# Take-out robot for injection moulding presses

## Who needs it
Moulders with presses of about 80 to 180 t. They want a servo take-out robot that lifts sprues and mouldings out of the open mould, carries them past the guard and lays them down in rows.

## Targets
- Volume: 400 a year
- Payload: 5 kg, gripper included
- Programmable strokes: 1500 mm across the press, 500 mm toward the mould, 1000 mm vertical
- Top speeds: 2 m/s, 2 m/s and 3 m/s
- Gripper face reaches at least 550 mm below the platen's top
- Part can be turned through 90 degrees before it is laid down
- Two vacuum and two gripper air circuits; a gripper goes back on one way only

## Limits
- Ceiling: nothing higher than 2300 mm above the platen's top
- Length across the press, over all travel: 3000 mm at most
- Mass: 220 kg at most, set in place with a hoist
- It rests on the fixed platen only. The floor beside the press belongs to a conveyor.
- Hall air carries dust and oil mist

## Interfaces
- Each press has an adapter plate: four M16 on 280 x 140 mm, two 10 mm dowels 300 mm apart
- Press signals: Euromap 67
- Supply: 230 V single phase, 16 A; air at 6 bar

## Safety
- The press may close only while the mould is free
- After an emergency stop the part stays gripped
- Without power or air, neither arm nor wrist may drop
- The robot works inside the press's guard

## Who makes it
A machine builder with its own sheet-metal and machine shop. Dedicated tooling is accepted for one piece at most. A small crew assembles by hand.

## Design

**What moves, and where it hurts most**

I estimate the arm with its 5 kg at 180 N, the strip carriage with two drives at 12.5 kg, and the traverse carriage with its beam and boxes at 35 kg. So 66 kg moves across the press and 31 kg toward the mould. The worst case has the traverse at its free end, the strip fully out and the arm accelerating upward.

**Reaching over the guard from one foot**

1. *Three straight slides.* A swinging arm is simpler. But a quarter swing that ends 1500 mm away needs a radius of 1500 / 1.414 = 1060 mm, and it lays parts on an arc, not in rows.

2. *A beam with a free end.* A second post would hold the far end, but it would stand where the conveyor goes. The traverse beam is a steel tube, 152.4 x 82.55 x 6.35 mm, held near x = 222. With the carriage at the far end, 650 N acts 1.55 m beyond the pad. With I = 3.2 million mm4 the beam sags FL³/3EI = 1.2 mm. I accept that, because the controller can be taught the lay-down points.

3. *A closed pedestal.* Strip thrust at the far end twists the pedestal on a lever of about 1.7 m. A plain I section of 240 x 120 mm is weak in twist. A second web on the mould side closes a cell and makes it about 80 times stiffer.

4. *The cabinet as the beam's tail.* A floor cabinet would take the conveyor's room. Bolted to the near end, the cabinet also lies on the other side of the pedestal from the load.

**An arm that fits under the ceiling**

5. *One stage.* A telescopic arm would stand lower, but needs a second guide and more moving mass. A single arm must cover 1100 mm of travel plus 187 mm over its two guide blocks, so 1350 mm is enough. Its top reaches 2036 mm, under the 2300 mm limit.

6. *The arm has its own aluminium extrusion.* This is the one dedicated tool. Lands 7 mm thick take the threads, a fin carries the rack, and two lips are milled to locate the rail.

**One drive, two ratios**

7. *Rack and pinion on all three slides.* A belt is lighter, but if the vertical one tore, the motor's brake would no longer hold the arm. Module 1.5 with 22 teeth gives a pitch radius of 16.5 mm. At 1640 N, over 13.7 mm of engaged width, tooth bending is about 240 MPa, so the pinion is case-hardened.

8. *Ratios.* All motors give 1.91 N m rated and 5.7 N m peak.
   - Traverse and strip use 5:1. 2 m/s needs 5790 of 6000 rpm, and the peak is 5.7 x 5 x 0.95 / 0.0165 = 1640 N, or 25 m/s² on 66 kg. With 3:1 it would be 15 m/s².
   - The vertical uses 3:1: 3 m/s at 5210 rpm and 984 N peak. With 5:1 it would end at 2.1 m/s.
   - The vertical motor's 3.2 N m brake holds 3.2 x 3 / 0.0165 = 580 N against 180 N.

9. *Guides.* All rails are size 15. The lift's peak acts 0.81 m from the traverse beam's middle, and the rails are 114 mm apart: 984 x 0.81 / 0.114 = 7 kN on one row. The nearer block takes about two thirds, 4.7 kN, and the weights add about 1 kN. Long blocks of 17.1 kN carry this. But the other row is lifted nearly as hard, and each of its blocks pulls on only one or two of the rail's M4 screws, with a proof load of 5.1 kN each in class 8.8. That joint isn't shown to hold: the screws' class and a limit on the lift's thrust must be worked out. On the strip rails the same peak puts about 1 kN on a row of 11.4 kN blocks, and half as much sideways.

10. *Travel beyond the strokes.* Between their buffers the slides travel 1650, 600 and 1100 mm. The controller must still slow down toward the ends: to stop from 3 m/s within the lift's spare 50 mm would take 90 m/s². At either end of the traverse the blocks are still 13 mm inside the rail's ends.

**Turning the part with air**

11. *Two positions need no fourth servo.* A 40 mm cylinder pushes a rocker through two links. At the weaker end 686 N on a 26 mm lever gives about 17 N m after the links' slant; 5 kg hung 150 mm from the pivot asks 7.4 N m. Two shock absorbers stop the rocker 1.5 mm before the piston meets its caps. The gripper's dowels are 6 and 8 mm, so it goes on one way only.

**Lines across three moving axes**

12. A chain with a bend radius of about 115 mm serves the traverse, ten times its thickest cable. Two 34.5 mm conduits arch to the strip carriage, and a second chain follows the arm. The valves ride on the traverse carriage, so of the air lines only five for the tool and two for the wrist go on to the arm.

**Stopping without dropping**

13. An emergency stop, or an open gate in the guard, makes the controller brake the axes. Safe torque off follows 0.5 s later and the brake closes. Ejectors and grippers keep their supply. Pilot-operated check valves hold the wrist without air. The press may close only while the arm's flag or the zone switch, and the controller as well, report a free mould.

**How the pieces are made**

- *Beams and pedestal:* sawn tube and laser-cut plate in S235, welded. Welding distorts, so their rails and racks lie on welded flat bars that are milled afterwards to a seat with a shoulder.
- *Covers and brackets:* laser-cut and bent, with an inside radius of one thickness. Press nuts give threads in thin sheet. Only the cabinet's corners are rolled.
- *Carriages and wrist:* 6061 milled from plate or bar. Simple blocks are sawn from bar and drilled.
- *Racks:* C45, cut, induction-hardened and ground.
- *Bought:* rails, blocks, motors, gearboxes, chains, valves, cylinder, amplifiers, controller and switchgear.

**Order of assembly and service**

1. Weld, machine and paint the pedestal and beams.
2. Bolt the beam to the pedestal; fit rails and rack against their shoulders.
3. Slide on the blocks and fit the traverse carriage. One groove locates its row of blocks; the other leaves 1 mm.
4. Fit the strip beam, whose foot covers some of the carriage's screws.
5. Fit the strip carriage and the drives of traverse and strip. Each gearbox slides 0.5 mm, its screws' play, in an oblong seat to set the backlash.
6. Feed in the arm, then fit its stops, its braked drive and the wrist.
7. Hang the tray and chains, fit the boxes and cabinet, lay the lines and close the covers.

For service, the cabinet's hood draws forward 24 mm and lifts off. Grease cartridges feed two racks and the vertical pinion. An M8 locks each carriage for transport, and each beam takes an M12 lifting eye.

**Check against the brief**

- Payload 5 kg: met by blocks, brake and wrist, on the figures above, if the controller limits the acceleration; the rails' screws are still open.
- Strokes 1500, 500 and 1000 mm: met, within 1650, 600 and 1100 mm.
- Speeds: the motors' speeds allow them; to be tested under load. Rated torque holds only to 3000 rpm. At 3 m/s upward, the weight alone takes 180 x 3 / 0.95 = 570 W of a 600 W motor. What is left to accelerate must be worked out from the motor's torque curve.
- Reach below the platen's top: met, 639 mm for 550.
- Turn of 90 degrees: met. The shock absorbers' load, about 7 of 10 J, is to be tested.
- Air circuits and one-way gripper: met, by two ejectors, two gripper valves and unlike dowels.
- Height: met, 2036 of 2300 mm.
- Length: met, about 2.6 of 3 m, from the isolator's handle to the conduits' arch at the far end.
- Mass: the program's estimate is 175 kg. About 136 kg that stand still and 61 kg that move, without payload, come nearer 197 kg, and the leads add a little. Both are under 220 kg, but the second by barely a tenth, so this isn't shown until the leads are added up and the robot is weighed. For the hoist, each M12 eye carries 240 kg at 45 degrees (DIN 580).
- Platen only, floor free: met, apart from leads.
- Adapter plate, Euromap 67 and air: met. Mains: 2500 W / 230 V = 11 A of 16 A, but rectifiers draw more; their current is to be worked out.
- Dust and oil mist: filters and foam seals protect the cabinet. The guide blocks are sealed, but rails and racks lie open inside the guard, and the valve box and junction have no seals. This need stays open: covers and seals for them must be settled before release.
- Emergency stop, power and air loss, press release: provided for; to be tested on the press.
- One dedicated tool: met, the arm's die.
- 400 a year by hand: about eight a week; the hours for each are still to be worked out.

**Weak spots I accept**

- The strip's full thrust at the far end would swing the carriage about 6 mm. At 10 m/s² (310 N) it is about 1 mm, so the controller must ramp.
- With the wrist turned to the mould, the cylinder holds it there with 21 N m. 5 kg at 150 mm then allows 21 / (5 x 0.15) - 9.8 = 18 m/s² upward, less than half of what the lift could give, so the controller must hold the lift to it.
- Fully lowered, the arm bends an estimated 1 to 2 mm under 50 N at the gripper.

**End stops that a runaway slide could break**

The buffers take the drives' thrust, not a run at full speed (66 kg at 2 m/s is 132 J): if the controller lost its position, a carriage or the arm could break its stop, leave its rails and fall. Before release, all three slides need end stops with hydraulic shock absorbers that take full speed with the motor still pushing. This need is missed: the model doesn't have these end stops yet; it still has only the buffers.

Over a stroke of 25 mm, the traverse's absorber would have to take 132 + 1640 x 0.025 = 173 J, which is 6.9 kN on average. The strip's would take 62 + 41 = 103 J, and the lift's, on the way down, 83 + (984 + 180) x 0.025 = 112 J. Still to be worked out are the absorbers' size and stroke, their room between the rails and beside the arm, and the brackets, stop blocks, lugs and screws that bear such forces.

design.py (build123d, millimetres) builds the pieces and their assembly, and ends with product, the parts list, where each made piece names the folder of its shop programs. Its other words: bodies: what moves as one, the first standing still; joins: how the copies of a body hold; joints: a tree, each at 0 in the pose drawn; stops: copies that meet at the end of a range; loops: pins that close a linkage; couples: gears, screws, belts and cables; cables: drawn only; order: each copy with the way it comes from, and how far; show: about six seconds of the product at work; stands: false if it is held, hung or bolted down; mounted: what a wall, door or bench holds; edge: stands at a table's edge; part_of: the larger machine; yearly: how many are made in a year; spec: the ratings, loads, sizes and flows of such a product; drives: what moves each axis; tools: tool points with their payload. Part 1 of 5:

FILE: design.py
"""Three-axis servo take-out robot with a pneumatic wrist, for an injection moulding press.

x runs along the traverse beam from the cabinet's back, y toward the mould, z up from the platen.
Each link has a datum (..._AT); its large pieces are drawn about that datum, its small ones about their own.
"""

import functools
import math

from build123d import *


X, Y, Z = Vector(1, 0, 0), Vector(0, 1, 0), Vector(0, 0, 1)
UP, DOWN = (Align.CENTER, Align.CENTER, Align.MIN), (Align.CENTER, Align.CENTER, Align.MAX)

# Sheet: folded with an inside radius of one thickness; only the cabinet's corners are rolled
THIN, THICK, HEAVY = 1.9, 3.04, 4.76
# Metric threads: pitch, clearance hole, counterbore, cap head, key
PITCH = {3: 0.5, 4: 0.7, 5: 0.8, 6: 1, 8: 1.25, 10: 1.5, 12: 1.75}
CLEAR = {3: 3.4, 4: 4.5, 5: 5.5, 6: 6.6, 8: 9, 12: 13.5, 16: 18}
COUNTERBORE = {4: 8, 5: 10, 6: 11, 8: 15}
CAP_HEAD = {4: 7, 5: 8.5, 6: 10, 8: 13, 12: 18}
KEY = {3: 2.5, 4: 3, 5: 4, 6: 5, 8: 6, 12: 10}
PRESS_FIT, SLIP_FIT = 0.02, 0.03  # a dowel's seat is reamed so much under size, and its mate so much over
PRESS_NUT, PRESS_NUT_SHANK = {4: (5.5, 7, 3.2), 5: (6.5, 8, 4)}, 1.8  # threads in sheet: hole, across flats, height
BUTTON_HEAD = {3: (5.7, 1.65, 2), 4: (7.6, 2.2, 2.5), 5: (9.5, 2.75, 3), 6: (10.5, 3.3, 4), 8: (14, 4.4, 5)}

# The controller works within 1500, 500 and 1000 of them, and keeps its speed to what it can brake in the rest
TRAVERSE, STRIP, VERTICAL, TILT = (-860, 790), (-60, 540), (-1050, 50), (0, 90)

# Profile rail, size 15 (ISO 12090-1), and its blocks
RAIL_W, RAIL_H, RAIL_PITCH, RAIL_SINK = 15, 15, 60, 5.3
GUIDE_H, BLOCK_W, BLOCK_L, BLOCK_HOLES = 28, 34, 61.4, 26
LONG_BLOCK_L, LONG_BLOCK_HOLES, NIPPLE_L = 79.4, 34, 6  # the traverse's blocks carry the overhang
# Rails and racks lie on flat bars that are welded to the beams, and then milled to a seat with a shoulder
SEAT_W, SEAT_BAR, SEAT_H, SHOULDER_W = 22.225, 6.35, 4, 4
# Grooves in the carriages take the blocks: one row is pressed against its groove's wall, the other is tightened when it has run in
GROOVE, LOCATING_W, FREE_W = 2, BLOCK_W + 0.15, BLOCK_W + 1

# Rack and pinion, alike on all three axes
MODULE, TEETH, PRESSURE, BACKLASH = 1.5, 22, 20, 0.1
TOOTH_PITCH, PINION_R = math.pi * MODULE, MODULE * TEETH / 2
RACK_BAR, RACK_SCREW_PITCH, RACK_SCREW_IN, RACK_SINK = 15.7, 120, 6.2, 4.4
RACK_BACK = RACK_BAR - MODULE  # pitch line to the rack's back
PINION_L, PINION_FACE, PINION_HUB = 30, 17, 28
DRIVE_LIFT = 37  # rack's seat to the gearbox's face
MESH_SET = 0.6  # each gearbox slides toward its rack in an oblong seat, by the play of its screws: that sets the backlash

# Servo motor (60 frame: spigot 50, shaft 14, holes on a circle of 70) and planetary gearbox
MOTOR_W, MOTOR_L, ENCODER_L, MOTOR_HOLES, MOTOR_FLANGE = 60, 180, 38, 49.5, 8
SHAFT_D, SHAFT_L, COLLAR_L, SPIGOT_D, SPIGOT_L = 14, 30, 5, 50, 3
KEY_W, KEY_L, KEYWAY_TO, KEYWAY_R = 5, 20, 9.3, 0.5  # DIN 6885, with larger corners for the quench
GEARBOX_W, GEARBOX_HOLES, FLANGE_L, RING_D, RING_L, ADAPTER_L = 62, 51, 14, 58, 38, 24
GEARBOX_L = FLANGE_L + RING_L + ADAPTER_L
ADAPTER_HOLES, ADAPTER_GRIP, CLAMP_SCREW = 33, 9, (11, 4, GEARBOX_L - 13)
SOCKET_OUT, SOCKET_L, SOCKET_THREAD_L, PLUG_L = 48, 22, 7, 45
SOCKETS = {"feedback": (13, 166), "power": (-13, 126)}  # across and along the motor
SOCKET_THREADS = {"feedback": 15, "power": 17}  # neither plug fits the other's socket
MOTOR_RATED, MOTOR_PEAK, GEARING, LIFT_GEARING, EFFICIENCY = 1.91, 5.7, 5, 3, 0.95  # N m at up to 3000 rpm

# Pedestal: an I section 240 x 120, welded from plate
# A plate closes its mould side to a box, against the twist of the strip stroke
PEDESTAL_L, PEDESTAL_W, PEDESTAL_FLANGE, PEDESTAL_WEB = 240, 120, 9.53, 6.35
# Its foot goes on the adapter plate that comes with each press and sets the offset to the mould: four M16 and two dowels of 10
FOOT_L, FOOT_W, FOOT_T, PLATEN_HOLES, PLATEN_PINS = 340, 200, 17, (280, 140), 300
HEAD_L, HEAD_Y, PAD_Y, PAD_T = 260, (-70, 90), (-60, 90), 16
PAD_BOLTS, PAD_PINS = [(x, y) for x in (-85, 85) for y in (-40, 76)], [(-30, -40), (30, 76)]
PEDESTAL_X = 222
REGULATOR_YZ, REGULATOR_HOLES, REGULATOR_EAR, REGULATOR_L, REGULATOR_OUT = (5, 456), 42, 28, 110, 32  # the air service unit, on its far flange

# Traverse beam; its datum lies on the rail seats, at the cabinet's back
SEAT_Z = 640
BEAM_AT = Pos(0, 0, SEAT_Z)
BEAM_END, BEAM_W, BEAM_H, BEAM_WALL, BEAM_R = 2050, 152.4, 82.55, 6.35, 9.5
BEAM_MID = -SEAT_H - BEAM_H / 2
PAD_Z = SEAT_Z - SEAT_H - BEAM_H - PAD_T
PEDESTAL_H = PAD_Z - PAD_T - FOOT_T
END_FLANGE_T, END_FLANGE_W, END_FLANGE_Z = 9.53, 168, (-94, 120)
END_FLANGE_HOLES = [(y, z) for y in (-55, 55) for z in (-58, 95)]
CAP_TAB, CAP_SCREW_IN, CAP_SCREW_GAP = 46, 12, 28
CAP_PLAY = 1.5  # an end cap is so much narrower over its tabs than the raw tube inside; the screws draw the tabs to the walls
X_RAIL_L, X_RAIL_MID, X_RAIL_GAP = 1930, 1082, 114
X_PINION = (1108, -27.5)
X_RACK_TEETH, X_RACK_BEFORE = 356, 185  # teeth in all, and before the pinion
X_RACK_AT = Pos(X_PINION[0] - (X_RACK_BEFORE + 0.5) * TOOTH_PITCH, X_PINION[1] + PINION_R, 0)
X_BUFFER_TIPS, X_BUFFER_Y = (179, 2023), 18
BUFFER_D, BUFFER_L, BUFFER_STUD, BUFFER_Z = 20, 15, 12, 17.5
BRACKET_W, BRACKET_H, BRACKET_TOE, BRACKET_POST, BRACKET_FOOT = 40, 28, 36, 12, 7
BRACKET_HOLES = [(-25, y, BRACKET_FOOT) for y in (-10, 10)]
STOP_L, STOP_W, STOP_H, STOP_HOLES, STOP_GRIP = 40, 22.225, 19.05, 20, 7.5
# Each beam has a boss for an M12 lifting eye, and a thread for the M8 that locks its carriage, as drawn, for transport
BOSS_D, BOSS_H, X_BOSS, Y_BOSS, X_LOCK, Y_LOCK = 31.75, 22, 55, 40, (44, 26), 82
TIE_MOUNT, TIE_MOUNTS_X, TIE_MOUNTS_Z, TIE_W, TIE_T = (19, 4), (1505, 1745), -67, 4.8, 1.2

# Cabinet; its datum lies at the foot of the back's outer face, in the middle
CABINET_Y, CABINET_Z = -130, 552
CABINET_AT = Pos(0, CABINET_Y, CABINET_Z)
CABINET_W, CABINET_H, CABINET_D, CABINET_R, SKIRT_H, RIM = 422, 557, 290, 60, 114, 20  # width and height inside
COVER_GAP, RIM_SCREW_IN, RIM_SCREWS_Z = 2, 12.5, (52, 109)  # a foam seal fills the gap
SKIRT_SCREW, SKIRT_SLOT = (-88, 19), 35
FLOOR_Z, FLOOR_CHEEK = 5, (125, 135)
HOOD_TAB_Y, HOOD_TAB, HOOD_SCREW = (-190, 190), (50, 24), (-45, 124)
# Runners reach from the hood into the skirt: it is drawn off the isolator's shaft as far as they let it, and only then lifted off
RUNNER_X, RUNNER_LAP, RUNNER_DROP, RUNNER_LEAD, HOOD_DRAW = (-208, -112), 25, 35, 5, 24
# The leads pass the back side by side, each clamped in its insert
ENTRY_Y, ENTRY_Z, ENTRY_T, ENTRY_H, ENTRY_GAP, WINDOW_H = (-194, 20), 82, 10, 48, 3, 32
ENTRY_LEADS = (10, 16, 10, 8, 11, 8, 11, 8, 11, 11, 11, 5, 5, 4)
ENTRY_HOLES = [ENTRY_Y[0] + 23 + sum(ENTRY_LEADS[:k]) + ENTRY_GAP * k + d / 2 for k, d in enumerate(ENTRY_LEADS)]
ENTRY_SCREWS, WINDOW_Y = [(ENTRY_Y[0] + 8, ENTRY_Z), (ENTRY_Y[1] - 8, ENTRY_Z)], (ENTRY_Y[0] + 18, ENTRY_Y[1] - 18)
COWL_Y, COWL_TOP, COWL_KNEE, COWL_LIP, COWL_HEEL = (-205, 30), 122, 42, (64, 64), 40
COWL_SCREWS = [(y, COWL_TOP + 11) for y in (-190, -88, 15)]
TIE_BAR_Z, TIE_BAR_LEG = (3, 33), 16
TIE_BAR_SCREWS = [(y, sum(TIE_BAR_Z) / 2) for y in (-170, -5)]
ISOLATOR_YZ, ISOLATOR_HOLES = (116, 139), 64
# What the cabinet holds, as y and z on its back
AMPLIFIER, AMPLIFIERS_YZ = (55, 170, 170), [(y, 410) for y in (-168, -103, -38)]
RESISTOR, RESISTOR_YZ = (30, 150, 60), (20, 410)
CONTROLLER, CONTROLLER_YZ = (110, 150, 110), (125, 410)
FILTER, FILTER_YZ = (50, 50, 40), (-5, 180)
EAR, EAR_T = 16, 3.2
MAIN_RAIL_L, MAIN_RAIL_Z = 390, 262
INTERFACE, INTERFACE_YZ = (160, 70), (-120, 176)
INTERFACE_HOLES = [(x, y) for x in (-75, -23, 75) for y in (-30, 30)]
# Pin 1 of each of its plugs: toward the press below, toward the cabinet above
PRESS_PLUGS, CABINET_PLUGS = {"stops": (-68, -28), "outputs": (-10, -28), "inputs": (38, -28)}, {"stops": (-68, 27), "supply": (-15, 27), "zone": (16, 27), "controller": (29, 27)}
BOARD_T, SPACER_L = 1.6, 10
EARTH_YZ, STUD_L, STUD_FLANGE = (170, 228), 10, (12, 2)
FAN_XY, FAN_W, FAN_T, FAN_HOLES = (-200, -100), 120, 25, 105
MAT_W, MAT_T, MAT_SEAT, VENT_XZ, VENT_D = 124, 12, 3, (-150, 470), 112  # filters under the fan, and high in the hood's far side
DIN_W, DIN_H = 35, 7.5  # EN 60715

# Chain tray and the cable duct under it; the datum lies on the beam's side, under the tray's near end
TRAY_X, TRAY_Z = 168, 552
TRAY_AT = Pos(TRAY_X, -BEAM_W / 2, TRAY_Z)
TRAY_L, TRAY_W, TRAY_H, DUCT_H = 950, 132, 31, 52
HANGERS_X, HANGER_W, HANGER_H, HANGER_SCREWS_Z, HANGER_DROP = (62, 767), 28, 48, (22, 39), 30
TRAY_SCREW_Y, DUCT_SCREW_Z = -17, -15
GROMMET_XZ, GROMMET = (290, -22), (30, 24, 36)  # hole, bore and flange, in the duct's inner wall

# Cable chains: pitch, height, width, rung; links before the bend, hinges in the bend, and links after it
X_CHAIN, X_CHAIN_RUNS = (46, 35, 95, 17), (10, 8, 9)
Z_CHAIN, Z_CHAIN_RUNS = (35, 35, 52, 22), (1, 9, 15)
CHAIN_CHEEK, CHAIN_RUNG_T, CHAIN_FOOT, CHAIN_SWING = 8, 4, 2.5, (-2, 30)
X_CHAIN_RISE = X_CHAIN[0] / math.tan(math.pi / 2 / X_CHAIN_RUNS[1])
Z_CHAIN_SPAN = Z_CHAIN[0] / math.tan(math.pi / 2 / Z_CHAIN_RUNS[1])
X_CHAIN_PIN = Vector(1075, -150, TRAY_Z + THIN + CHAIN_FOOT + X_CHAIN[1] / 2 + X_CHAIN_RISE)  # the pin at the moving end
Z_CHAIN_PIN = Vector(1036, 187, 1529)

# Traverse carriage; its datum lies on its blocks, at the pinion's x
CARRIAGE_AT = Pos(X_PINION[0], 0, SEAT_Z + GUIDE_H)
CARRIAGE_X, CARRIAGE_Y, CARRIAGE_T = (-128, 182), (-88, 80), 20
X_BLOCKS = [(x, y) for x in (-78, 96) for y in (-X_RAIL_GAP / 2, X_RAIL_GAP / 2)]
X_STOPS = (X_BUFFER_TIPS[0] - TRAVERSE[0] + STOP_L / 2 - X_PINION[0], X_BUFFER_TIPS[1] - TRAVERSE[1] - STOP_L / 2 - X_PINION[0])
GEARBOX_POCKET = 66
LUBRICATOR_XY, LUBRICATOR_D, LUBRICATOR_H = (-64, -12), 48, 70
X_SENSOR_XY, SENSOR_D, SENSOR_L, SENSOR_GAP, SENSOR_TAIL = (44, -4), 8, 70, 1, 6
FRAME_SCREWS_X = (-78, -35, 135, 170)
# Its black frame, the blue housing on that, and the shelf for the chain's end
FRAME_X, FRAME_Z, FRAME_LEDGE = (-101, 202), (-46, 161), (-95, 95, -62)
FRAME_WINDOW = (25, 75, 34, 76)
GLAND_SHELF_X, GLAND_SHELF_Z, GLAND_SHELF_Y = (120, 214), 192, -144
CONDUIT_D, CONDUIT_GAP, GLAND_THREAD, GLAND_H = 34.5, 44, 32, 30
X_GLANDS = [(145 + k * CONDUIT_GAP, -118) for k in range(2)]
HOUSING_Y, HOUSING_Z, HOUSING_SHOULDER, HOUSING_HEEL, HOUSING_BEVEL = -214, -52, 84, 28, 12
HOUSING_SKYLINE = [(188, 15), (None, 18), (None, 154), (192, 154), (191, 179), (97, 179), (88, 117), (-63, 117)]
HOUSING_SCREWS = {-1: [(-101, 67), (-101, -28), (-121, 50)], 1: [(-103, 40), (-103, 130)]}  # y and z in the left and the right cheek
SHELF_X, SHELF_Y, SHELF_DROP, SHELF_SCREWS_X = (-24, 52), -200, 34, (-11, 39)
SHELF_Z = X_CHAIN_PIN.Z - X_CHAIN[1] / 2 - CHAIN_FOOT - SEAT_Z - GUIDE_H
JUNCTION_XZ, JUNCTION_L, JUNCTION_WAYS = (50, -8), 140, 18
# Valve box; its datum lies at its lower front corner on the left
BOX_L, BOX_D, BOX_H, BOX_TAB = 233, 80, 88, 16
BOX_CORNER = Vector(-138, FRAME_LEDGE[2] - BOX_D, FRAME_Z[1])
BOX_AT = CARRIAGE_AT * Pos(BOX_CORNER)
BOX_FEET = [(x, BOX_D - 10, THIN) for x in (65, 205)]
BOX_END_SCREWS = [(y, z) for y in (10, BOX_D - 10) for z in (14, BOX_H - 13)]
BOX_NOTCH = (18, 56, 74)
VALVE_RAIL_L, VALVE_RAIL_Z, VALVE_RAIL_SCREWS = 190, 38, (65, 190)
SLICE, SUPPLY_BLOCK, END_PLATE = (15, 44, 38), (26, 44, 38), (8, 44, 38)
VACUUM_STACK_X, VALVE_STACK_X = 40, 112
STRIP_BOARD, STRIP_BOARD_XZ = (180, 40), (116, 58)
STRIP_BOARD_HOLES = [(x, y) for x in (-85, -19, 85) for y in (-15, 15)]  # the middle pair lies beside the traverse motor
# Pin 1 of each of its sockets; they stand above the valves, where a finger reaches them
COIL_SOCKETS, SWITCH_SOCKETS, TOOL_SOCKET, CONTROL_SOCKET, SOCKETS_Y = [8.6 * k - 76 for k in range(6)], [11.1 * k - 11 for k in range(4)], 33.5, 51, 12

# Strip beam; its datum lies on the rail seats, between the rails, over the traverse beam's middle
Y_BEAM_W, Y_BEAM_H, Y_BEAM_WALL, Y_BEAM_R, Y_BEAM_ENDS = 76.2, 127, 4.763, 7, (-66, 889)
Y_FOOT_T, Y_FOOT_X, Y_FOOT_Y = 10, (-21, 105), (-76, 76)
Y_FOOT_BOLTS, Y_FOOT_PINS = [(x, y) for x in (-9, 93) for y in (-57, 57)], [(-9, 8), (93, 8)]
Y_SEAT_X, Y_BEAM_Z = 1184, SEAT_Z + GUIDE_H + CARRIAGE_T + Y_FOOT_T + Y_BEAM_H / 2
Y_BEAM_AT = Pos(Y_SEAT_X, 0, Y_BEAM_Z)
Y_BEAM_MID = SEAT_H + Y_BEAM_W / 2
Y_RAIL_L, Y_RAIL_MID, Y_RAIL_GAP = 800, 483, 94
Y_PINION = (48, 204)
Y_RACK_TEETH, Y_RACK_BEFORE, Y_RACK_Z = 134, 15, Y_BEAM_H / 2 + SEAT_H
Y_RACK_AT = Pos(Y_PINION[0] - PINION_R, Y_PINION[1] - (Y_RACK_BEFORE + 0.5) * TOOTH_PITCH, Y_RACK_Z) * Rot(0, 0, 90)

# Strip carriage; its datum lies on the face toward the arm, at the arm's middle, between the strip rails
ARM_Y, SLIDE_T = 229, 16
SLIDE_X = Y_SEAT_X - GUIDE_H + GROOVE - SLIDE_T
SLIDE_AT = Pos(SLIDE_X, ARM_Y, Y_BEAM_Z)
SLIDE_TAIL = Z_CHAIN_PIN.Y + Z_CHAIN_SPAN + Z_CHAIN[1] / 2 + CHAIN_FOOT - ARM_Y
SLIDE_OUTLINE = [(-75, -65), (98, -65), (98, 94), (SLIDE_TAIL, 94), (SLIDE_TAIL, 164), (41, 164), (41, 124), (-75, 124)]
SLIDE_POCKET, SLIDE_POCKET_DEPTH = (-66, -24, -22, 14), 6
Y_BLOCKS = [(y, z) for y in (-39, 67) for z in (-Y_RAIL_GAP / 2, Y_RAIL_GAP / 2)]
Z_BLOCKS = (-34, 92)
Y_STOP, Y_SENSOR_YZ = 45, (-65, 77)
Y_BUFFER_TIPS = (ARM_Y + Y_STOP - STOP_L / 2 + STRIP[0], ARM_Y + Y_STOP + STOP_L / 2 + STRIP[1])
MOTOR_PLATE_T, MOTOR_PLATE_L, MOTOR_PLATE_Y, MOTOR_PLATE_SCREWS = 14, 110, (-66, 36), (-56, -30, 26)
MOTOR_PLATE_Z = Y_RACK_Z + DRIVE_LIFT
GREASER_D, GREASER_H, GREASER_NOZZLE, Y_GREASER = 22, 44, 18, 20  # for the strip's rack and the vertical pinion
Z_STOP_X, Z_STOP_Y, Z_STOP_Z, Z_STOP_SCREWS = 22.225, (-54.4, -29), (20, 88), 24
Z_BUFFER_L, Z_BUFFER_X = 20, -12
POST_X, POST_Z, POST_CHEEK, POST_SCREWS_Z = (-140, 62), (184, 249, 384), 42, (112, 146)
POST_LEG = (-45, -14, 30)  # its root on the left, and its foot
Y_GLANDS = [(-8 + k * CONDUIT_GAP, 121) for k in range(2)]

# Arm; its datum lies in the middle of its lower end
ARM_W, ARM_D, ARM_L, ARM_Z = 48, 50, 1350, 630
ARM_WALL, ARM_LAND, ARM_CORNER, FIN_T, FIN_H = 3.5, 7, 12, 9.5, 12
ARM_LIP, ARM_GROOVE_W = (3.5, 2), RAIL_W + 0.05  # two lips, milled to the rail's width
ARM_TIES_Z, BUNDLE, BUNDLE_XY = [350 + 80 * k for k in range(5)], (21, 24), (-37, -17.5)
ARM_X = SLIDE_X + GROOVE - GUIDE_H - ARM_W / 2
ARM_AT = Pos(ARM_X, ARM_Y, ARM_Z)
Z_RAIL_L, Z_RAIL_MID = 1340, 672
Z_PINION = (ARM_D / 2 + RACK_BACK + PINION_R, 129)  # y and z on the strip carriage
Z_RACK_TEETH, Z_RACK_BEFORE = 240, 13
Z_RACK_AT = Plane((0, ARM_D / 2 + RACK_BACK, Y_BEAM_Z + Z_PINION[1] - ARM_Z - (Z_RACK_BEFORE + 0.5) * TOOTH_PITCH), Z, -X).location
HOUSING_FACE_X = ARM_X - DRIVE_LIFT - SLIDE_X  # the pinion housing, on the strip carriage
PINION_HOUSING_Y, PINION_HOUSING_H, PINION_HOUSING_FACE, PINION_HOUSING_BORE = (23, 44, 92.85), 66.675, 11.5, 40
PINION_HOUSING_SCREWS = [(y, Z_PINION[1] + z) for y in (54, 82) for z in (-20, 20)]
LUG_X, LUG_T, LUG_H, LUG_HOLES = (-14, 47), 25.4, 31.75, (14, 18)
LUGS_Z = (Y_BEAM_Z + Z_STOP_Z[0] - Z_BUFFER_L - VERTICAL[1] - LUG_H / 2 - ARM_Z, Y_BEAM_Z + Z_STOP_Z[1] + Z_BUFFER_L - VERTICAL[0] + LUG_H / 2 - ARM_Z)
FLAG_X, FLAG_Z, FLAG_SCREWS_Z = (-7, 46), (115, 260), (145, 235)
TOW_X, TOW_Z, TOW_SCREWS_Z = -85, (780, 982), (805, 850)
TOW_Y = Z_CHAIN_PIN.Y - Z_CHAIN[1] / 2 - CHAIN_FOOT - ARM_Y
PANEL_X, PANEL_Y, PANEL_Z, PANEL_SCREWS_Z = -107, 16, (100, 228), (150, 205)
PANEL_SLOTS, PANEL_SLOT = [(-76, 185), (-87, 163)], (32, 4, -48)  # length, width and slope
SENSOR_BOX, SENSOR_BOX_XZ, SENSOR_BOX_HOLES = (50, 24, 13), (-66, 134), 42  # for the gripper's switches, behind the panel
MANIFOLD, MANIFOLD_XZ, PORT_PITCH, PORTS = (76.2, 19.05, 15.875), (-69, 110), 14.5, 5
MANIFOLD_SCREWS = (-1.5 * PORT_PITCH, 1.5 * PORT_PITCH)

# Wrist, drawn about the arm's datum
CYLINDER_W, CYLINDER_L, CYLINDER_HOLES, CYLINDER_PORT_IN, PISTON_D, ROD_D, STROKE = 54.5, 100, 38, 8.2, 40, 12, 55  # ISO 21287
CRANK, LINK_L, LINK_W, LINK_T, LINK_PIN = 26, 55, 16, 4.76, 8  # the crank pin lies CRANK before and over the pivot
SPARE_STROKE = STROKE / 2 - CRANK  # at each end: the rocker meets its own stops first
ROD_OUT = 7 + SPARE_STROKE
EYE_W, EYE_D, EYE_L, EYE_OUT, LINK_PLAY, LEVER_D = 12, 24, 42, 30, 0.1, 18  # ISO 12240-4, M8
PIVOT_Y, PIVOT_D = 29, 10
EYE_Z = -CYLINDER_L - ROD_OUT - EYE_OUT
PIVOT_Z = EYE_Z - math.sqrt(LINK_L**2 - (PIVOT_Y - CRANK) ** 2) - CRANK
FORK_W, FORK_GAP, FORK_BRIDGE, FORK_NOSE, FORK_BROW, FORK_HEEL, FORK_LIP = 78, 62, 10, 16, 28, 42, 4
BUSH_D, BUSH_L, BUSH_FLANGE_D, BUSH_FLANGE_T = 16, 7, 22, 3
SHIM_D, SHIM_T, END_FLOAT = 16, 0.2, 0.04  # DIN 988; the shims are chosen to leave no more float than this
ROCKER_W = FORK_GAP - 2 * (BUSH_FLANGE_T + SHIM_T) - END_FLOAT
ROCKER_HUB, ROCKER_TAIL, ROCKER_HEEL, ROCKER_DROP = 13, 52, 18, 38
# Two shock absorbers, each screwed in or out to set its end of the swing
DAMPER_BAR, DAMPER_BAR_L, DAMPER_BAR_Z, DAMPER_BAR_SCREWS, DAMPER_REACH, DAMPER_D, DAMPER_L = 15.875, 72, 32, 30, 27, 10, 60
DAMPER_X = (FORK_GAP - DAMPER_BAR) / 2
DAMPER_SLEEVE_D, DAMPER_SLEEVE_L = 13, 10  # the rocker comes in at a slant: a side-load adapter guides each plunger
TOOL_PLATE, TOOL_PLATE_T, TOOL_HOLES, TOOL_SCREWS, TOOL_DOWELS = 80, 12, 60, (22, 26), 42
TOOL_PINS = {6: (0, -30), 8: (0, 30)}  # unlike dowels: the gripper goes on one way only
PIN_HEAD, CLIP_GROOVE, CLIP_T = (14, 3), 8, 1  # DIN 6799
LINK_PIN_HEAD, LINK_CLIP_GROOVE, LINK_CLIP_T = (12, 2.5), 6, 0.7
LINK_GRIP = EYE_W + 2 * (LINK_PLAY + LINK_T)

# Plugs on the leads, no two alike
LARGE_PLUG, MAINS_PLUG_R, ROUND_PLUG_R, GUARD_PLUG_R, PENDANT_PLUG = (82, 56, 76), 28, 15, 13, (36, 26, 48)


# ---------------------------------------------------------------- features


def facing(point, out, across=None):
    """The place at a point whose z looks along out."""
    return Plane(origin=point, x_dir=across, z_dir=out).location


def grid(first, second, at=(0, 0)):
    """The corners of a rectangle about a point."""
    return [(at[0] + a * first / 2, at[1] + b * second / 2) for a in (-1, 1) for b in (-1, 1)]


def slab(x0, x1, y0, y1, z0, z1, mode=Mode.ADD):
    with Locations(((x0 + x1) / 2, (y0 + y1) / 2, (z0 + z1) / 2)):
        Box(abs(x1 - x0), abs(y1 - y0), abs(z1 - z0), mode=mode)


def prism(plane, outline, length, mode=Mode.ADD):
    """Extrudes a polygon; a third number rounds that corner."""
    with BuildSketch(plane) as sketch:
        Polygon(*[p[:2] for p in outline], align=None)
        for u, v, radius in (p for p in outline if len(p) == 3):
            fillet(sketch.vertices().sort_by_distance((u, v, 0))[0], radius)
    extrude(sketch.sketch, length, dir=plane.z_dir, mode=mode)


def rounded(plane, u0, u1, v0, v1, radius, length, mode=Mode.ADD):
    """Extrudes a rectangle with round corners."""
    prism(plane, [(u0, v0, radius), (u1, v0, radius), (u1, v1, radius), (u0, v1, radius)], length, mode)


def at_x(x):
    """The plane of y and z at x; it looks along +x."""
    return Plane.YZ.offset(x)


def at_y(y):
    """The plane of x and z at y; it looks along -y."""
    return Plane.XZ.offset(-y)


def at_z(z):
    return Plane.XY.offset(z)


def stud(point, out, d, length):
    with Locations(facing(point, out)):
        Cylinder(d / 2, length, align=UP)


def bore(points, out, d, depth):
    """Holes into the face that looks along out."""
    with Locations(*[facing(p, out) for p in points]):
        Cylinder(d / 2, depth, align=DOWN, mode=Mode.SUBTRACT)


def clear(points, out, m, depth):
    bore(points, out, CLEAR[m], depth)


def tap_blind(points, out, m, depth):
    """Blind threads; the tap drill goes three pitches further."""
    bore(points, out, m, depth)
    bore(points, out, m - PITCH[m], depth + 3 * PITCH[m])


def nut_holes(points, out, m, t):
    """For press nuts."""
    bore(points, out, PRESS_NUT[m][0], t)


def gearbox_seat(face, toward_rack, depth):
    """The oblong seat for a gearbox's spigot, into the face of a plane."""
    with BuildSketch(Plane(face.origin, toward_rack, face.z_dir)) as seat:
        SlotCenterToCenter(MESH_SET, SPIGOT_D)
    extrude(seat.sketch, -depth, mode=Mode.SUBTRACT)


def counterbore(points, out, m, depth, sink):
    clear(points, out, m, depth)
    bore(points, out, COUNTERBORE[m], sink)


def countersink(points, out, m, depth):
    """For ISO 10642 heads."""
    clear(points, out, m, depth)
    with Locations(*[facing(p, out) for p in points]):
        Cone(CLEAR[m] / 2, 1.12 * m, 1.12 * m - CLEAR[m] / 2, align=DOWN, mode=Mode.SUBTRACT)


def fold(start, end, leg, flange, t, relief=()):
    """Turns the sharp outer corner from start to end into a bend. relief: the ends (0, 1) at which the leg goes on, and is slit."""
    plane = Plane(origin=start, x_dir=leg, z_dir=leg.cross(flange))
    length = (Vector(end) - Vector(start)).dot(plane.z_dir)
    with BuildSketch(plane) as corner:
        Rectangle(2 * t, 2 * t, align=Align.MIN)
    extrude(corner.sketch, length, dir=plane.z_dir, mode=Mode.SUBTRACT)
    with BuildSketch(plane) as bend:
        with Locations((2 * t, 2 * t)):
            Circle(2 * t)
            Circle(t, mode=Mode.SUBTRACT)
        Rectangle(2 * t, 2 * t, align=Align.MIN, mode=Mode.INTERSECT)
    extrude(bend.sketch, length, dir=plane.z_dir)
    along = (Vector(end) - Vector(start)).normalized()
    for k in relief:
        with BuildSketch(Plane(origin=Vector(end) + along * t / 2 if k else Vector(start) - along * t / 2, x_dir=leg, z_dir=flange)) as slit:
            SlotOverall(6 * t, t)
        extrude(slit.sketch, t, dir=flange, mode=Mode.SUBTRACT)


def folded(plane, line, t, length):
    """Extrudes a strip of sheet whose middle follows the line."""
    with BuildSketch(plane) as section:
        with BuildLine():
            FilletPolyline(*line, radius=1.5 * t)
        trace(line_width=t)
    extrude(section.sketch, length, dir=plane.z_dir)


def tube(plane, w, h, wall, r, length):
    with BuildSketch(plane) as section:
        RectangleRounded(w, h, r)
        RectangleRounded(w - 2 * wall, h - 2 * wall, r - wall, mode=Mode.SUBTRACT)
    extrude(section.sketch, length, dir=plane.z_dir)


def hexagon(plane, flats, length, mode=Mode.ADD):
    with BuildSketch(plane) as section:
        RegularPolygon(flats / 2, 6, major_radius=False)
    extrude(section.sketch, length, dir=plane.z_dir, mode=mode)


def turned(profile):
    """Revolves a profile of radii and heights about z."""
    with BuildSketch(Plane.XZ) as section:
        Polygon(*profile, align=None)
    revolve(section.sketch, Axis.Z)


def xyz(vector):
    return [round(v, 4) for v in Vector(vector)]


def moved(place, points):
    """Points of a piece, as they lie when it is put in its place."""
    return [(place * Pos(p)).position for p in points]


# ---------------------------------------------------------------- hole patterns that two pieces share


def rail_holes(length, middle=0):
    count = int((length - 12) // RAIL_PITCH) + 1
    return [middle + (k - (count - 1) / 2) * RAIL_PITCH for k in range(count)]


def rack_holes(teeth, side, z=RACK_BAR):
    """Screws, and the one pin, of a rack whose back lies on that side of its pitch line."""
    length, y = teeth * TOOTH_PITCH, side * (RACK_BACK - RACK_SCREW_IN)
    count = int((length - 24) // RACK_SCREW_PITCH) + 1
    screws = [(length / 2 + (k - (count - 1) / 2) * RACK_SCREW_PITCH, y, z) for k in range(count)]
    return screws, [(screws[count // 2][0] - RACK_SCREW_PITCH / 2, y, z)]


def chain_foot_holes(chain, side):
    """Where the screws of a chain's end bracket enter its foot, on that side of the chain."""
    pitch, height, width, _ = chain
    return [(pitch / 2, y, side * (height / 2 - CHAIN_RUNG_T)) for y in (16 - width / 2, width / 2 - 16)]


def chain_links(chain, runs, pin, way, inward):
    """Places of the moving end, the links and the fixed end. The chain leaves the first pin along way, and bends toward inward."""
    before, hinges, after = runs
    turns = [0] * (before + 1) + [180 * k / hinges for k in range(1, hinges)] + [180] * (after + 1)
    places = [Plane(pin - way * chain[0], way, inward).location]
    for last, turn in zip(turns, turns[1:]):
        places.append(places[-1] * Pos(chain[0], 0, 0) * Rot(0, last - turn, 0))
    return places


X_LINKS = chain_links(X_CHAIN, X_CHAIN_RUNS, X_CHAIN_PIN, -X, -Z)
Z_LINKS = chain_links(Z_CHAIN, Z_CHAIN_RUNS, Z_CHAIN_PIN, Z, Y)
X_BRACKETS = [Pos(X_BUFFER_TIPS[0] - BUFFER_L, X_BUFFER_Y, -SEAT_H) * Rot(0, 0, 180), Pos(X_BUFFER_TIPS[1] + BUFFER_L, X_BUFFER_Y, -SEAT_H)]
Y_BRACKETS = [facing((SEAT_H, Y_BUFFER_TIPS[0] - BUFFER_L, 0), -X, -Y), facing((SEAT_H, Y_BUFFER_TIPS[1] + BUFFER_L, 0), -X, Y)]
X_CAP_SCREWS = {s: [(BEAM_END - CAP_SCREW_IN, s * BEAM_W / 2, BEAM_MID + z * CAP_SCREW_GAP / 2) for z in (-1, 1)] for s in (-1, 1)}
Y_CAPS = [facing((Y_BEAM_MID, y, 0), Y * s, Z) for y, s in zip(Y_BEAM_ENDS, (-1, 1))]
Y_CAP_SCREWS = [(Y_BEAM_MID + s * CAP_SCREW_GAP / 2, y, Y_BEAM_H / 2) for s in (-1, 1) for y in (Y_BEAM_ENDS[0] + CAP_SCREW_IN, Y_BEAM_ENDS[1] - CAP_SCREW_IN)]
HANGER_SCREWS = [(x, z) for x in HANGERS_X for z in HANGER_SCREWS_Z]
CABINET_BOLTS = [(y - CABINET_Y, z + SEAT_Z - CABINET_Z) for y, z in END_FLANGE_HOLES]
MOUNTED = [*((AMPLIFIER, p) for p in AMPLIFIERS_YZ), (RESISTOR, RESISTOR_YZ), (CONTROLLER, CONTROLLER_YZ), (FILTER, FILTER_YZ)]
EAR_SCREWS = [(y, z + s * (size[1] + EAR) / 2) for size, (y, z) in MOUNTED for s in (-1, 1)]
ISOLATOR_SCREWS = [(ISOLATOR_YZ[0], ISOLATOR_YZ[1] + s * ISOLATOR_HOLES / 2) for s in (-1, 1)]
MAIN_RAIL_SCREWS = (12 - MAIN_RAIL_L / 2, 0, MAIN_RAIL_L / 2 - 12)
JUNCTION_SCREWS = (10 - JUNCTION_L / 2, JUNCTION_L / 2 - 10)
X_BLOCK_SCREWS = [p for block in X_BLOCKS for p in grid(LONG_BLOCK_HOLES, BLOCK_HOLES, block)]
Y_BLOCK_SCREWS = [p for block in Y_BLOCKS for p in grid(BLOCK_HOLES, BLOCK_HOLES, block)]
Z_BLOCK_SCREWS = [p for z in Z_BLOCKS for p in grid(BLOCK_HOLES, BLOCK_HOLES, (0, z))]
Z_STOP_MID = (sum(Z_STOP_Y) / 2, sum(Z_STOP_Z) / 2)
Z_STOP_HOLES = [(Z_STOP_MID[0], Z_STOP_MID[1] + s * Z_STOP_SCREWS / 2) for s in (-1, 1)]
PORTS_X = [(k - (PORTS - 1) / 2) * PORT_PITCH for k in range(PORTS)]
REGULATOR_SCREWS = [(REGULATOR_YZ[0] + s * REGULATOR_HOLES / 2, REGULATOR_YZ[1] + REGULATOR_EAR) for s in (-1, 1)]
SENSOR_BOX_SCREWS = (-SENSOR_BOX_HOLES / 2, SENSOR_BOX_HOLES / 2)
VENT_SCREWS = grid(FAN_HOLES, FAN_HOLES, VENT_XZ)


# ---------------------------------------------------------------- pedestal and traverse beam


FOOT_PINS = [(s * PLATEN_PINS / 2, 0, FOOT_T) for s in (-1, 1)]


def make_pedestal_foot():
    with BuildPart() as foot:
        rounded(Plane.XY, -FOOT_L / 2, FOOT_L / 2, -FOOT_W / 2, FOOT_W / 2, 10, FOOT_T)
        clear([(x, y, FOOT_T) for x, y in grid(*PLATEN_HOLES)], Z, 16, FOOT_T)
        bore(FOOT_PINS, Z, 10 + SLIP_FIT, FOOT_T)
    return foot.part


def make_pedestal_flange():
    with BuildPart() as flange:
        Box(PEDESTAL_FLANGE, PEDESTAL_W, PEDESTAL_H, align=UP)
    return flange.part


def make_service_flange():
    """The far flange, which carries the air service unit."""
    with BuildPart() as flange:
        add(make_pedestal_flange())
        bore([(PEDESTAL_FLANGE / 2, y, z - FOOT_T) for y, z in REGULATOR_SCREWS], X, 5, PEDESTAL_FLANGE)
    return flange.part


@functools.cache
def make_pedestal_web():
    with BuildPart() as web:
        Box(PEDESTAL_L - 2 * PEDESTAL_FLANGE, PEDESTAL_WEB, PEDESTAL_H, align=UP)
    return web.part


def pad_pins(z):
    return [(x, y, z) for x, y in PAD_PINS]


def make_pedestal_head():
    with BuildPart() as head:
        rounded(Plane.XY, -HEAD_L / 2, HEAD_L / 2, *HEAD_Y, 8, PAD_T)
        clear([(x, y, PAD_T) for x, y in PAD_BOLTS], Z, 12, PAD_T)
        bore(pad_pins(PAD_T), Z, 8 - PRESS_FIT, PAD_T)
    return head.part


def make_beam_pad():
    with BuildPart() as pad:
        rounded(Plane.XY, -HEAD_L / 2, HEAD_L / 2, *PAD_Y, 8, PAD_T)
        bore([(x, y, PAD_T) for x, y in PAD_BOLTS], Z, 12, PAD_T)
        bore(pad_pins(PAD_T), Z, 8 + SLIP_FIT, PAD_T)
    return pad.part


@functools.cache
def make_lifting_boss():
    with BuildPart() as boss:
        Cylinder(BOSS_D / 2, BOSS_H, align=UP)
        bore([(0, 0, BOSS_H)], Z, 12, BOSS_H)
    return boss.part


def make_beam_flange():
    with BuildPart() as flange:
        rounded(at_x(0), -END_FLANGE_W / 2, END_FLANGE_W / 2, *END_FLANGE_Z, 8, END_FLANGE_T)
        bore([(0, y, z) for y, z in END_FLANGE_HOLES], -X, 8, END_FLANGE_T)
        bore([(0, y + CABINET_Y, z + CABINET_Z - SEAT_Z) for y, z in ISOLATOR_SCREWS], -X, 11, END_FLANGE_T)  # room for the isolator's nuts
    return flange.part


def seat(first, last, shoulder, holes):
    """A bar along x. Its seat lies on z = 0, and ends toward +y at the shoulder."""
    back = shoulder + SHOULDER_W
    with BuildPart() as bar:
        slab(first, last, back - SEAT_W, back, -SEAT_H, SEAT_BAR - SEAT_H)
        slab(first, last, back - SEAT_W, shoulder, 0, SEAT_BAR, Mode.SUBTRACT)
        bore(holes, Z, 4, SEAT_H)
    return bar.part


def rail_seat(length):
    return seat(-length / 2, length / 2, RAIL_W / 2, [(x, 0, 0) for x in rail_holes(length)])


def rack_seat(teeth):
    return seat(0, teeth * TOOTH_PITCH, RACK_BACK, sum(rack_holes(teeth, 1, 0), []))


@functools.cache
def make_traverse_rail_seat():
    return rail_seat(X_RAIL_L)


def make_traverse_rack_seat():
    return rack_seat(X_RACK_TEETH)


@functools.cache
def make_strip_rail_seat():
    return rail_seat(Y_RAIL_L)


def make_strip_rack_seat():
    return rack_seat(Y_RACK_TEETH)


def make_traverse_beam():
    with BuildPart() as beam:
        tube(Plane((END_FLANGE_T, 0, BEAM_MID), Y, X), BEAM_W, BEAM_H, BEAM_WALL, BEAM_R, BEAM_END - END_FLANGE_T)
        bore([(x, s * X_RAIL_GAP / 2, -SEAT_H) for x in rail_holes(X_RAIL_L, X_RAIL_MID) for s in (-1, 1)], Z, 4, BEAM_WALL)
        bore(moved(X_RACK_AT, sum(rack_holes(X_RACK_TEETH, 1, -SEAT_H), [])), Z, 4, BEAM_WALL)
        bore([p - Z * BRACKET_FOOT for place in X_BRACKETS for p in moved(place, BRACKET_HOLES)], Z, 8, BEAM_WALL)
        bore([(X_PINION[0] + X_LOCK[0], X_LOCK[1], -SEAT_H)], Z, 8, BEAM_WALL)
        bore([(TRAY_X + x, -BEAM_W / 2, TRAY_Z + z - SEAT_Z) for x, z in HANGER_SCREWS], -Y, 5, BEAM_WALL)
        for side, points in X_CAP_SCREWS.items():
            countersink(points, Y * side, 4, BEAM_WALL)
    return beam.part


def beam_cap(w, h, wall, r, screwed):
    """Closes a tube's end at z = 0; two tabs, across x, reach into the tube. Where only one is screwed, the other has all the play."""
    tabs = {s: w / 2 - wall - (CAP_PLAY / len(screwed) if -s in screwed else 0) for s in (-1, 1)}
    with BuildPart() as cap:
        rounded(Plane.XY, -w / 2, w / 2, -h / 2, h / 2, r, THIN)
        for s, tab in tabs.items():
            slab(s * tab, s * w, -CAP_TAB / 2 - THIN, CAP_TAB / 2 + THIN, 0, THIN, Mode.SUBTRACT)
            slab(s * (tab - THIN), s * tab, -CAP_TAB / 2, CAP_TAB / 2, -CAP_SCREW_IN - 8, THIN)
            fold((s * tab, -CAP_TAB / 2, THIN), (s * tab, CAP_TAB / 2, THIN), X * -s, -Z, THIN, (0, 1))
        for s in screwed:
            nut_holes([(s * tabs[s], y * CAP_SCREW_GAP / 2, -CAP_SCREW_IN) for y in (-1, 1)], X * s, 4, THIN)
    return cap.part


def make_traverse_cap():
    return beam_cap(BEAM_W, BEAM_H, BEAM_WALL, BEAM_R, (-1, 1))


@functools.cache
def make_strip_cap():
    return beam_cap(Y_BEAM_H, Y_BEAM_W, Y_BEAM_WALL, Y_BEAM_R, (1,))


def rack(teeth, side):
    """Along x from 0, the pitch line on y = 0, the back on that side."""
    slope, root = math.tan(math.radians(PRESSURE)), 1.25 * MODULE
    half = TOOTH_PITCH / 4 + BACKLASH / 2
    gap = [(-half - MODULE * slope, -MODULE), (-half + root * slope, root), (half - root * slope, root), (half + MODULE * slope, -MODULE)]
    flanks = [((k + 0.5) * TOOTH_PITCH + x, side * y) for k in range(teeth) for x, y in gap]
    length = teeth * TOOTH_PITCH
    screws, pins = rack_holes(teeth, side)
    with BuildPart() as bar:
        prism(Plane.XY, [(0, side * RACK_BACK), (0, -side * MODULE), *flanks, (length, -side * MODULE), (length, side * RACK_BACK)], RACK_BAR)
        counterbore(screws, Z, 4, RACK_BAR, RACK_SINK)
        bore(pins, Z, 4, RACK_BAR)
    return bar.part


def make_traverse_rack():
    return rack(X_RACK_TEETH, 1)


def make_strip_rack():
    return rack(Y_RACK_TEETH, 1)


def make_arm_rack():
    return rack(Z_RACK_TEETH, -1)


SET_SCREW_Z = (PINION_FACE + PINION_L) / 2


@functools.cache
def make_pinion():
    """Teeth from z = 0, the hub above them; a tooth, the keyway and the set screw lie toward +x."""
    base, root, tip = PINION_R * math.cos(math.radians(PRESSURE)), PINION_R - 1.25 * MODULE, PINION_R + MODULE

    def flank(r, side, tooth):
        roll, pressure = math.acos(min(base / r, 1)), math.radians(PRESSURE)
        half = (TOOTH_PITCH / 2 - BACKLASH) / (2 * PINION_R) + math.tan(pressure) - pressure - math.tan(roll) + roll
        return Vector(r, 0).rotate(Axis.Z, 360 * tooth / TEETH + math.degrees(side * half))

    with BuildPart() as pinion:
        with BuildSketch():
            with BuildLine():
                for k in range(TEETH):
                    for side in (-1, 1):
                        Line(flank(root, side, k), flank(base, side, k))
                        ThreePointArc(flank(base, side, k), flank(PINION_R, side, k), flank(tip, side, k))
                    RadiusArc(flank(tip, -1, k), flank(tip, 1, k), -tip)
                    RadiusArc(flank(root, 1, k), flank(root, -1, k + 1), -root)
            make_face()
        extrude(amount=PINION_FACE)
        turned([(0, PINION_FACE), (PINION_HUB / 2, PINION_FACE), (PINION_HUB / 2, PINION_L - 0.5), (PINION_HUB / 2 - 0.5, PINION_L), (0, PINION_L)])
        bore([(0, 0, PINION_L)], Z, SHAFT_D, PINION_L)
        chamfer(pinion.faces().sort_by(Axis.Z)[-1].inner_wires()[0].edges(), 0.5)
        rounded(Plane.XY, 0, KEYWAY_TO, -KEY_W / 2, KEY_W / 2, KEYWAY_R, PINION_L, Mode.SUBTRACT)
        bore([(PINION_HUB / 2, 0, SET_SCREW_Z)], X, 4, PINION_HUB / 2)
    return pinion.part


@functools.cache
def make_buffer_bracket():
    """The post's face lies on x = 0; the foot reaches under the buffer, so that a blow pulls on its screws with a long lever."""
    with BuildPart() as bracket:
        rounded(Plane.XY, -BRACKET_TOE, BRACKET_POST, -BRACKET_W / 2, BRACKET_W / 2, 3, BRACKET_H)
        slab(-BRACKET_TOE, 0, -BRACKET_W, BRACKET_W, BRACKET_FOOT, BRACKET_H, Mode.SUBTRACT)
        countersink(BRACKET_HOLES, Z, 8, BRACKET_FOOT)
        bore([(0, 0, BUFFER_Z)], -X, 6, BRACKET_POST)
    return bracket.part


STOP_SCREWS = [(s * STOP_HOLES / 2, 0, STOP_H) for s in (-1, 1)]


@functools.cache
def make_stop_block():
    with BuildPart() as block:
        Box(STOP_L, STOP_W, STOP_H, align=UP)
        bore(STOP_SCREWS, Z, 8, STOP_H)
    return block.part

# ---------------------------------------------------------------- cabinet


def make_cabinet_back():
    side, top = CABINET_W / 2 + THICK, CABINET_H + THICK
    flat, high = side - 2 * THICK, top - 2 * THICK
    with BuildPart() as back:
        slab(-THICK, 0, -side, side, 0, high)
        slab(-THICK, 0, -flat, flat, high, top)
        slab(-RIM, 0, -flat, flat, CABINET_H, top)
        fold((0, -flat, top), (0, flat, top), -Z, -X, THICK)
        for s in (-1, 1):
            slab(-RIM, 0, s * CABINET_W / 2, s * side, 0, high)
            fold((0, s * side, 0), (0, s * side, high), Y * -s, -X, THICK)
            slab(-RIM, -2.5 * THICK, s * CABINET_W / 2, s * side, high, CABINET_H)
            clear([(-RIM_SCREW_IN, s * side, z) for z in RIM_SCREWS_Z], Y * s, 4, THICK)
        clear([(-RIM_SCREW_IN, y, top) for y in HOOD_TAB_Y], Z, 4, THICK)
        rounded(at_x(-THICK), *WINDOW_Y, ENTRY_Z - WINDOW_H / 2, ENTRY_Z + WINDOW_H / 2, 6, THICK, Mode.SUBTRACT)
        clear([(0, y, z) for y, z in CABINET_BOLTS], X, 8, THICK)
        nuts = [*EAR_SCREWS, *ISOLATOR_SCREWS, *COWL_SCREWS, *TIE_BAR_SCREWS, *ENTRY_SCREWS, *((y, MAIN_RAIL_Z) for y in MAIN_RAIL_SCREWS)]
        nut_holes([(0, y, z) for y, z in nuts], X, 4, THICK)
        clear([(0, INTERFACE_YZ[0] - y, INTERFACE_YZ[1] + z) for y, z in INTERFACE_HOLES], X, 3, THICK)
    return back.part


def cover_outline(inset):
    """The cabinet's covers seen from above, so far inside their outer face."""
    side, nose, r = CABINET_W / 2 + THIN - inset, inset - CABINET_D, CABINET_R - inset
    return [(0, -side), (0, side), (nose, side, r), (nose, -side, r)]


def cover_wrap(height):
    prism(Plane.XY, cover_outline(0), height)
    prism(Plane.XY, cover_outline(THIN), height, Mode.SUBTRACT)
    slab(-RIM - COVER_GAP, 0, -CABINET_W, CABINET_W, 0, height, Mode.SUBTRACT)


def make_cabinet_skirt():
    """The fixed lower part of the cabinet; slots let it be drawn up to the back."""
    with BuildPart() as skirt:
        cover_wrap(SKIRT_H)
        with BuildSketch(Plane.XZ):
            with Locations((SKIRT_SCREW[0] + SKIRT_SLOT / 2, SKIRT_SCREW[1])):
                SlotCenterToCenter(SKIRT_SLOT, CLEAR[4])
        extrude(amount=CABINET_W, both=True, mode=Mode.SUBTRACT)
        clear([(-CABINET_D, 0, SKIRT_SCREW[1])], -X, 4, THIN)
    return skirt.part


def make_cabinet_hood():
    """The part that comes off for service; z = 0 is its lower edge."""
    with BuildPart() as hood:
        cover_wrap(CABINET_H - SKIRT_H)
        bore([(-CABINET_D, ISOLATOR_YZ[0], ISOLATOR_YZ[1] - SKIRT_H)], -X, 22.5, THIN)
        clear([(HOOD_SCREW[0], CABINET_W / 2 + THIN, HOOD_SCREW[1] - SKIRT_H)], Y, 4, THIN)
        bore([(VENT_XZ[0], CABINET_W / 2 + THIN, VENT_XZ[1] - SKIRT_H)], Y, VENT_D, THIN)  # the warm air leaves here
        nut_holes([(x, CABINET_W / 2 + THIN, z - SKIRT_H) for x, z in VENT_SCREWS], Y, 4, THIN)
    return hood.part


@functools.cache
def make_hood_runner():
    """Its upper part lies on the hood's side, at y = 0; the lower leans inward, as a lead-in"""
    length = RUNNER_X[1] - RUNNER_X[0]
    with BuildPart() as runner:
        folded(at_x(-length / 2), [(-THIN / 2, RUNNER_LAP), (-THIN / 2, THIN), (-THIN / 2 - RUNNER_LEAD, -RUNNER_DROP)], THIN, length)
    return runner.part


def make_cabinet_top():
    with BuildPart() as top:
        prism(Plane.XY, cover_outline(0), THIN)
        slab(-RIM - COVER_GAP, 0, -CABINET_W, CABINET_W, 0, THIN, Mode.SUBTRACT)
    return top.part


@functools.cache
def make_hood_tab():
    with BuildPart() as tab:
        rounded(at_z(-THICK), 6 - HOOD_TAB[0], 6, -HOOD_TAB[1] / 2, HOOD_TAB[1] / 2, 3, THICK)
        nut_holes([(0, 0, 0)], Z, 4, THICK)
    return tab.part


def make_cabinet_floor():
    side, nose, rear = CABINET_W / 2, THIN - CABINET_D, -2 * THICK - 0.4
    reach, high = FLOOR_CHEEK
    with BuildPart() as floor:
        prism(at_z(FLOOR_Z), cover_outline(THIN + 0.3), THIN)
        slab(rear, 0, -side, side, FLOOR_Z, FLOOR_Z + THIN, Mode.SUBTRACT)
        for s in (-1, 1):
            prism(at_y(s * (side - THIN / 2) + THIN / 2), [(rear, FLOOR_Z), (rear, high, 3), (-60, high, 5), (-reach, 35, 5), (-reach, FLOOR_Z)], THIN)
            fold((rear, s * side, FLOOR_Z), (-reach, s * side, FLOOR_Z), Y * -s, Z, THIN, (1,))
            nut_holes([(x, s * side, z) for x, z in (SKIRT_SCREW, *((-RIM_SCREW_IN, z) for z in RIM_SCREWS_Z))], Y * s, 4, THIN)
        nut_holes([(HOOD_SCREW[0], side, HOOD_SCREW[1])], Y, 4, THIN)
        slab(nose, nose + THIN, -20, 20, FLOOR_Z, SKIRT_SCREW[1] + 9)
        fold((nose, -20, FLOOR_Z), (nose, 20, FLOOR_Z), X, Z, THIN, (0, 1))
        nut_holes([(nose, 0, SKIRT_SCREW[1])], -X, 4, THIN)
        with BuildSketch(at_z(FLOOR_Z)):  # the fan's grille
            for y in range(-50, 51, 10):
                with Locations((FAN_XY[0], FAN_XY[1] + y)):
                    SlotOverall(2 * round(math.sqrt(57**2 - y**2)), 6)
        extrude(amount=THIN, mode=Mode.SUBTRACT)
        clear([(x, y, FLOOR_Z) for x, y in grid(FAN_HOLES, FAN_HOLES, FAN_XY)], -Z, 4, THIN)
    return floor.part


def make_cable_cowl():
    near, far = COWL_Y
    middle = COWL_TOP - THIN / 2
    with BuildPart() as cowl:
        folded(at_y(far - 2 * THIN), [(THIN / 2, COWL_TOP + 19), (THIN / 2, middle), (COWL_KNEE, middle), COWL_LIP], THIN, far - near - 4 * THIN)
        first, last, under = 3 * THIN, COWL_KNEE - 2 * THIN, COWL_TOP - 3 * THIN
        for y, s in ((near, 1), (far, -1)):
            slab(first, last, y, y + s * 2 * THIN, COWL_TOP - THIN, COWL_TOP)
            cheek = [(first, COWL_TOP), (last, COWL_TOP), (last, under), (COWL_KNEE + 3, under), (COWL_LIP[0] + 1, COWL_LIP[1], 2), (0.5, COWL_HEEL), (0.5, under), (first, under)]
            prism(at_y(y + (s + 1) * THIN / 2), cheek, THIN)
            fold((first, y, COWL_TOP), (last, y, COWL_TOP), Y * s, -Z, THIN)
        clear([(THIN, y, z) for y, z in COWL_SCREWS], X, 4, THIN)
    return cowl.part


def make_tie_bar():
    """Ties the lower edge of the cabinet's back, which has no rim, and stiffens it under the cable entry."""
    low, high = TIE_BAR_Z[0] + THIN / 2, TIE_BAR_Z[1] - THIN / 2
    with BuildPart() as bar:
        folded(at_y(COWL_Y[1]), [(TIE_BAR_LEG, low), (THIN / 2, low), (THIN / 2, high), (TIE_BAR_LEG, high)], THIN, COWL_Y[1] - COWL_Y[0])
        clear([(THIN, y, z) for y, z in TIE_BAR_SCREWS], X, 4, THIN)
    return bar.part


def circuit_board(size, holes):
    with BuildPart() as board:
        rounded(Plane.XY, -size[0] / 2, size[0] / 2, -size[1] / 2, size[1] / 2, 2, BOARD_T)
        bore([(x, y, BOARD_T) for x, y in holes], Z, 3.2, BOARD_T)
    return board.part


def make_interface_board():
    """Relays and optocouplers between the controller and the press (Euromap 67)."""
    return circuit_board(INTERFACE, INTERFACE_HOLES)


def make_connection_strip():
    """Shares the control cable out to the valves and the switches."""
    return circuit_board(STRIP_BOARD, STRIP_BOARD_HOLES)


# ---------------------------------------------------------------- chain tray

TRAY_BACK = -THIN - THICK  # the duct's wall and the hangers lie between the beam and the tray


def under(datum, link, chain, side):
    """Where the screws of a chain's end meet the sheet that it stands on."""
    return moved(datum.inverse() * link * Pos(0, 0, side * (CHAIN_RUNG_T + CHAIN_FOOT)), chain_foot_holes(chain, side))


def make_chain_tray():
    inner, outer = TRAY_BACK - THIN / 2, THIN / 2 - TRAY_W
    with BuildPart() as tray:
        folded(at_x(0), [(inner, TRAY_H), (inner, THIN / 2), (outer, THIN / 2), (outer, TRAY_H)], THIN, TRAY_L)
        clear([(x, TRAY_BACK - THIN, HANGER_SCREWS_Z[0]) for x in HANGERS_X], -Y, 5, THIN)
        clear([(x, TRAY_SCREW_Y, THIN) for x in HANGERS_X], Z, 4, THIN)
        nut_holes(under(TRAY_AT, X_LINKS[-1], X_CHAIN, -1), Z, 4, THIN)
    return tray.part


def hook(x, y, t):
    """The open slot by which duct and hanger hang on the upper screw."""
    with BuildSketch(at_y(y)) as slot:
        with Locations((x + HANGER_W / 2, HANGER_SCREWS_Z[1])):
            SlotCenterToCenter(HANGER_W, CLEAR[5])
    extrude(slot.sketch, t, mode=Mode.SUBTRACT)


def make_cable_duct():
    floor, outer = THIN / 2 - DUCT_H, THIN / 2 - TRAY_W
    with BuildPart() as duct:
        folded(at_x(0), [(-THIN / 2, TRAY_H), (-THIN / 2, floor), (outer, floor), (outer, 0)], THIN, TRAY_L)
        for x in HANGERS_X:
            prism(at_y(0), [(x - HANGER_W / 2, 0), (x + HANGER_W / 2, 0), (x + HANGER_W / 2, HANGER_H, 5), (x - HANGER_W / 2, HANGER_H, 5)], THIN)
            hook(x, 0, THIN)
        clear([(x, 0, HANGER_SCREWS_Z[0]) for x in HANGERS_X], Y, 5, THIN)
        bore([(GROMMET_XZ[0], 0, GROMMET_XZ[1])], Y, GROMMET[0], THIN)
        clear([(x, -TRAY_W, DUCT_SCREW_Z) for x in HANGERS_X], -Y, 5, THIN)
    return duct.part


@functools.cache
def make_tray_hanger():
    inner, outer = -THIN - THICK / 2, THIN + THICK / 2 - TRAY_W
    with BuildPart() as hanger:
        folded(at_x(-HANGER_W / 2), [(inner, HANGER_H), (inner, -THICK / 2), (outer, -THICK / 2), (outer, -HANGER_DROP)], THICK, HANGER_W)
        fillet(hanger.edges().filter_by(Axis.Y).group_by(Axis.Z)[-1], 5)
        hook(0, -THIN, THICK)
        clear([(0, TRAY_BACK, HANGER_SCREWS_Z[0])], -Y, 5, THICK)
        nut_holes([(0, TRAY_SCREW_Y, 0)], Z, 4, THICK)
        nut_holes([(0, THIN - TRAY_W, DUCT_SCREW_Z)], -Y, 5, THICK)
    return hanger.part


# ---------------------------------------------------------------- traverse carriage

GEARBOX_SEAT = DRIVE_LIFT - GUIDE_H
BLOCK_GRIP, SLIDE_GRIP = 11.5, 7.5  # metal under the heads of the blocks' screws
X_GROOVES = {-X_RAIL_GAP / 2: LOCATING_W, X_RAIL_GAP / 2: FREE_W}
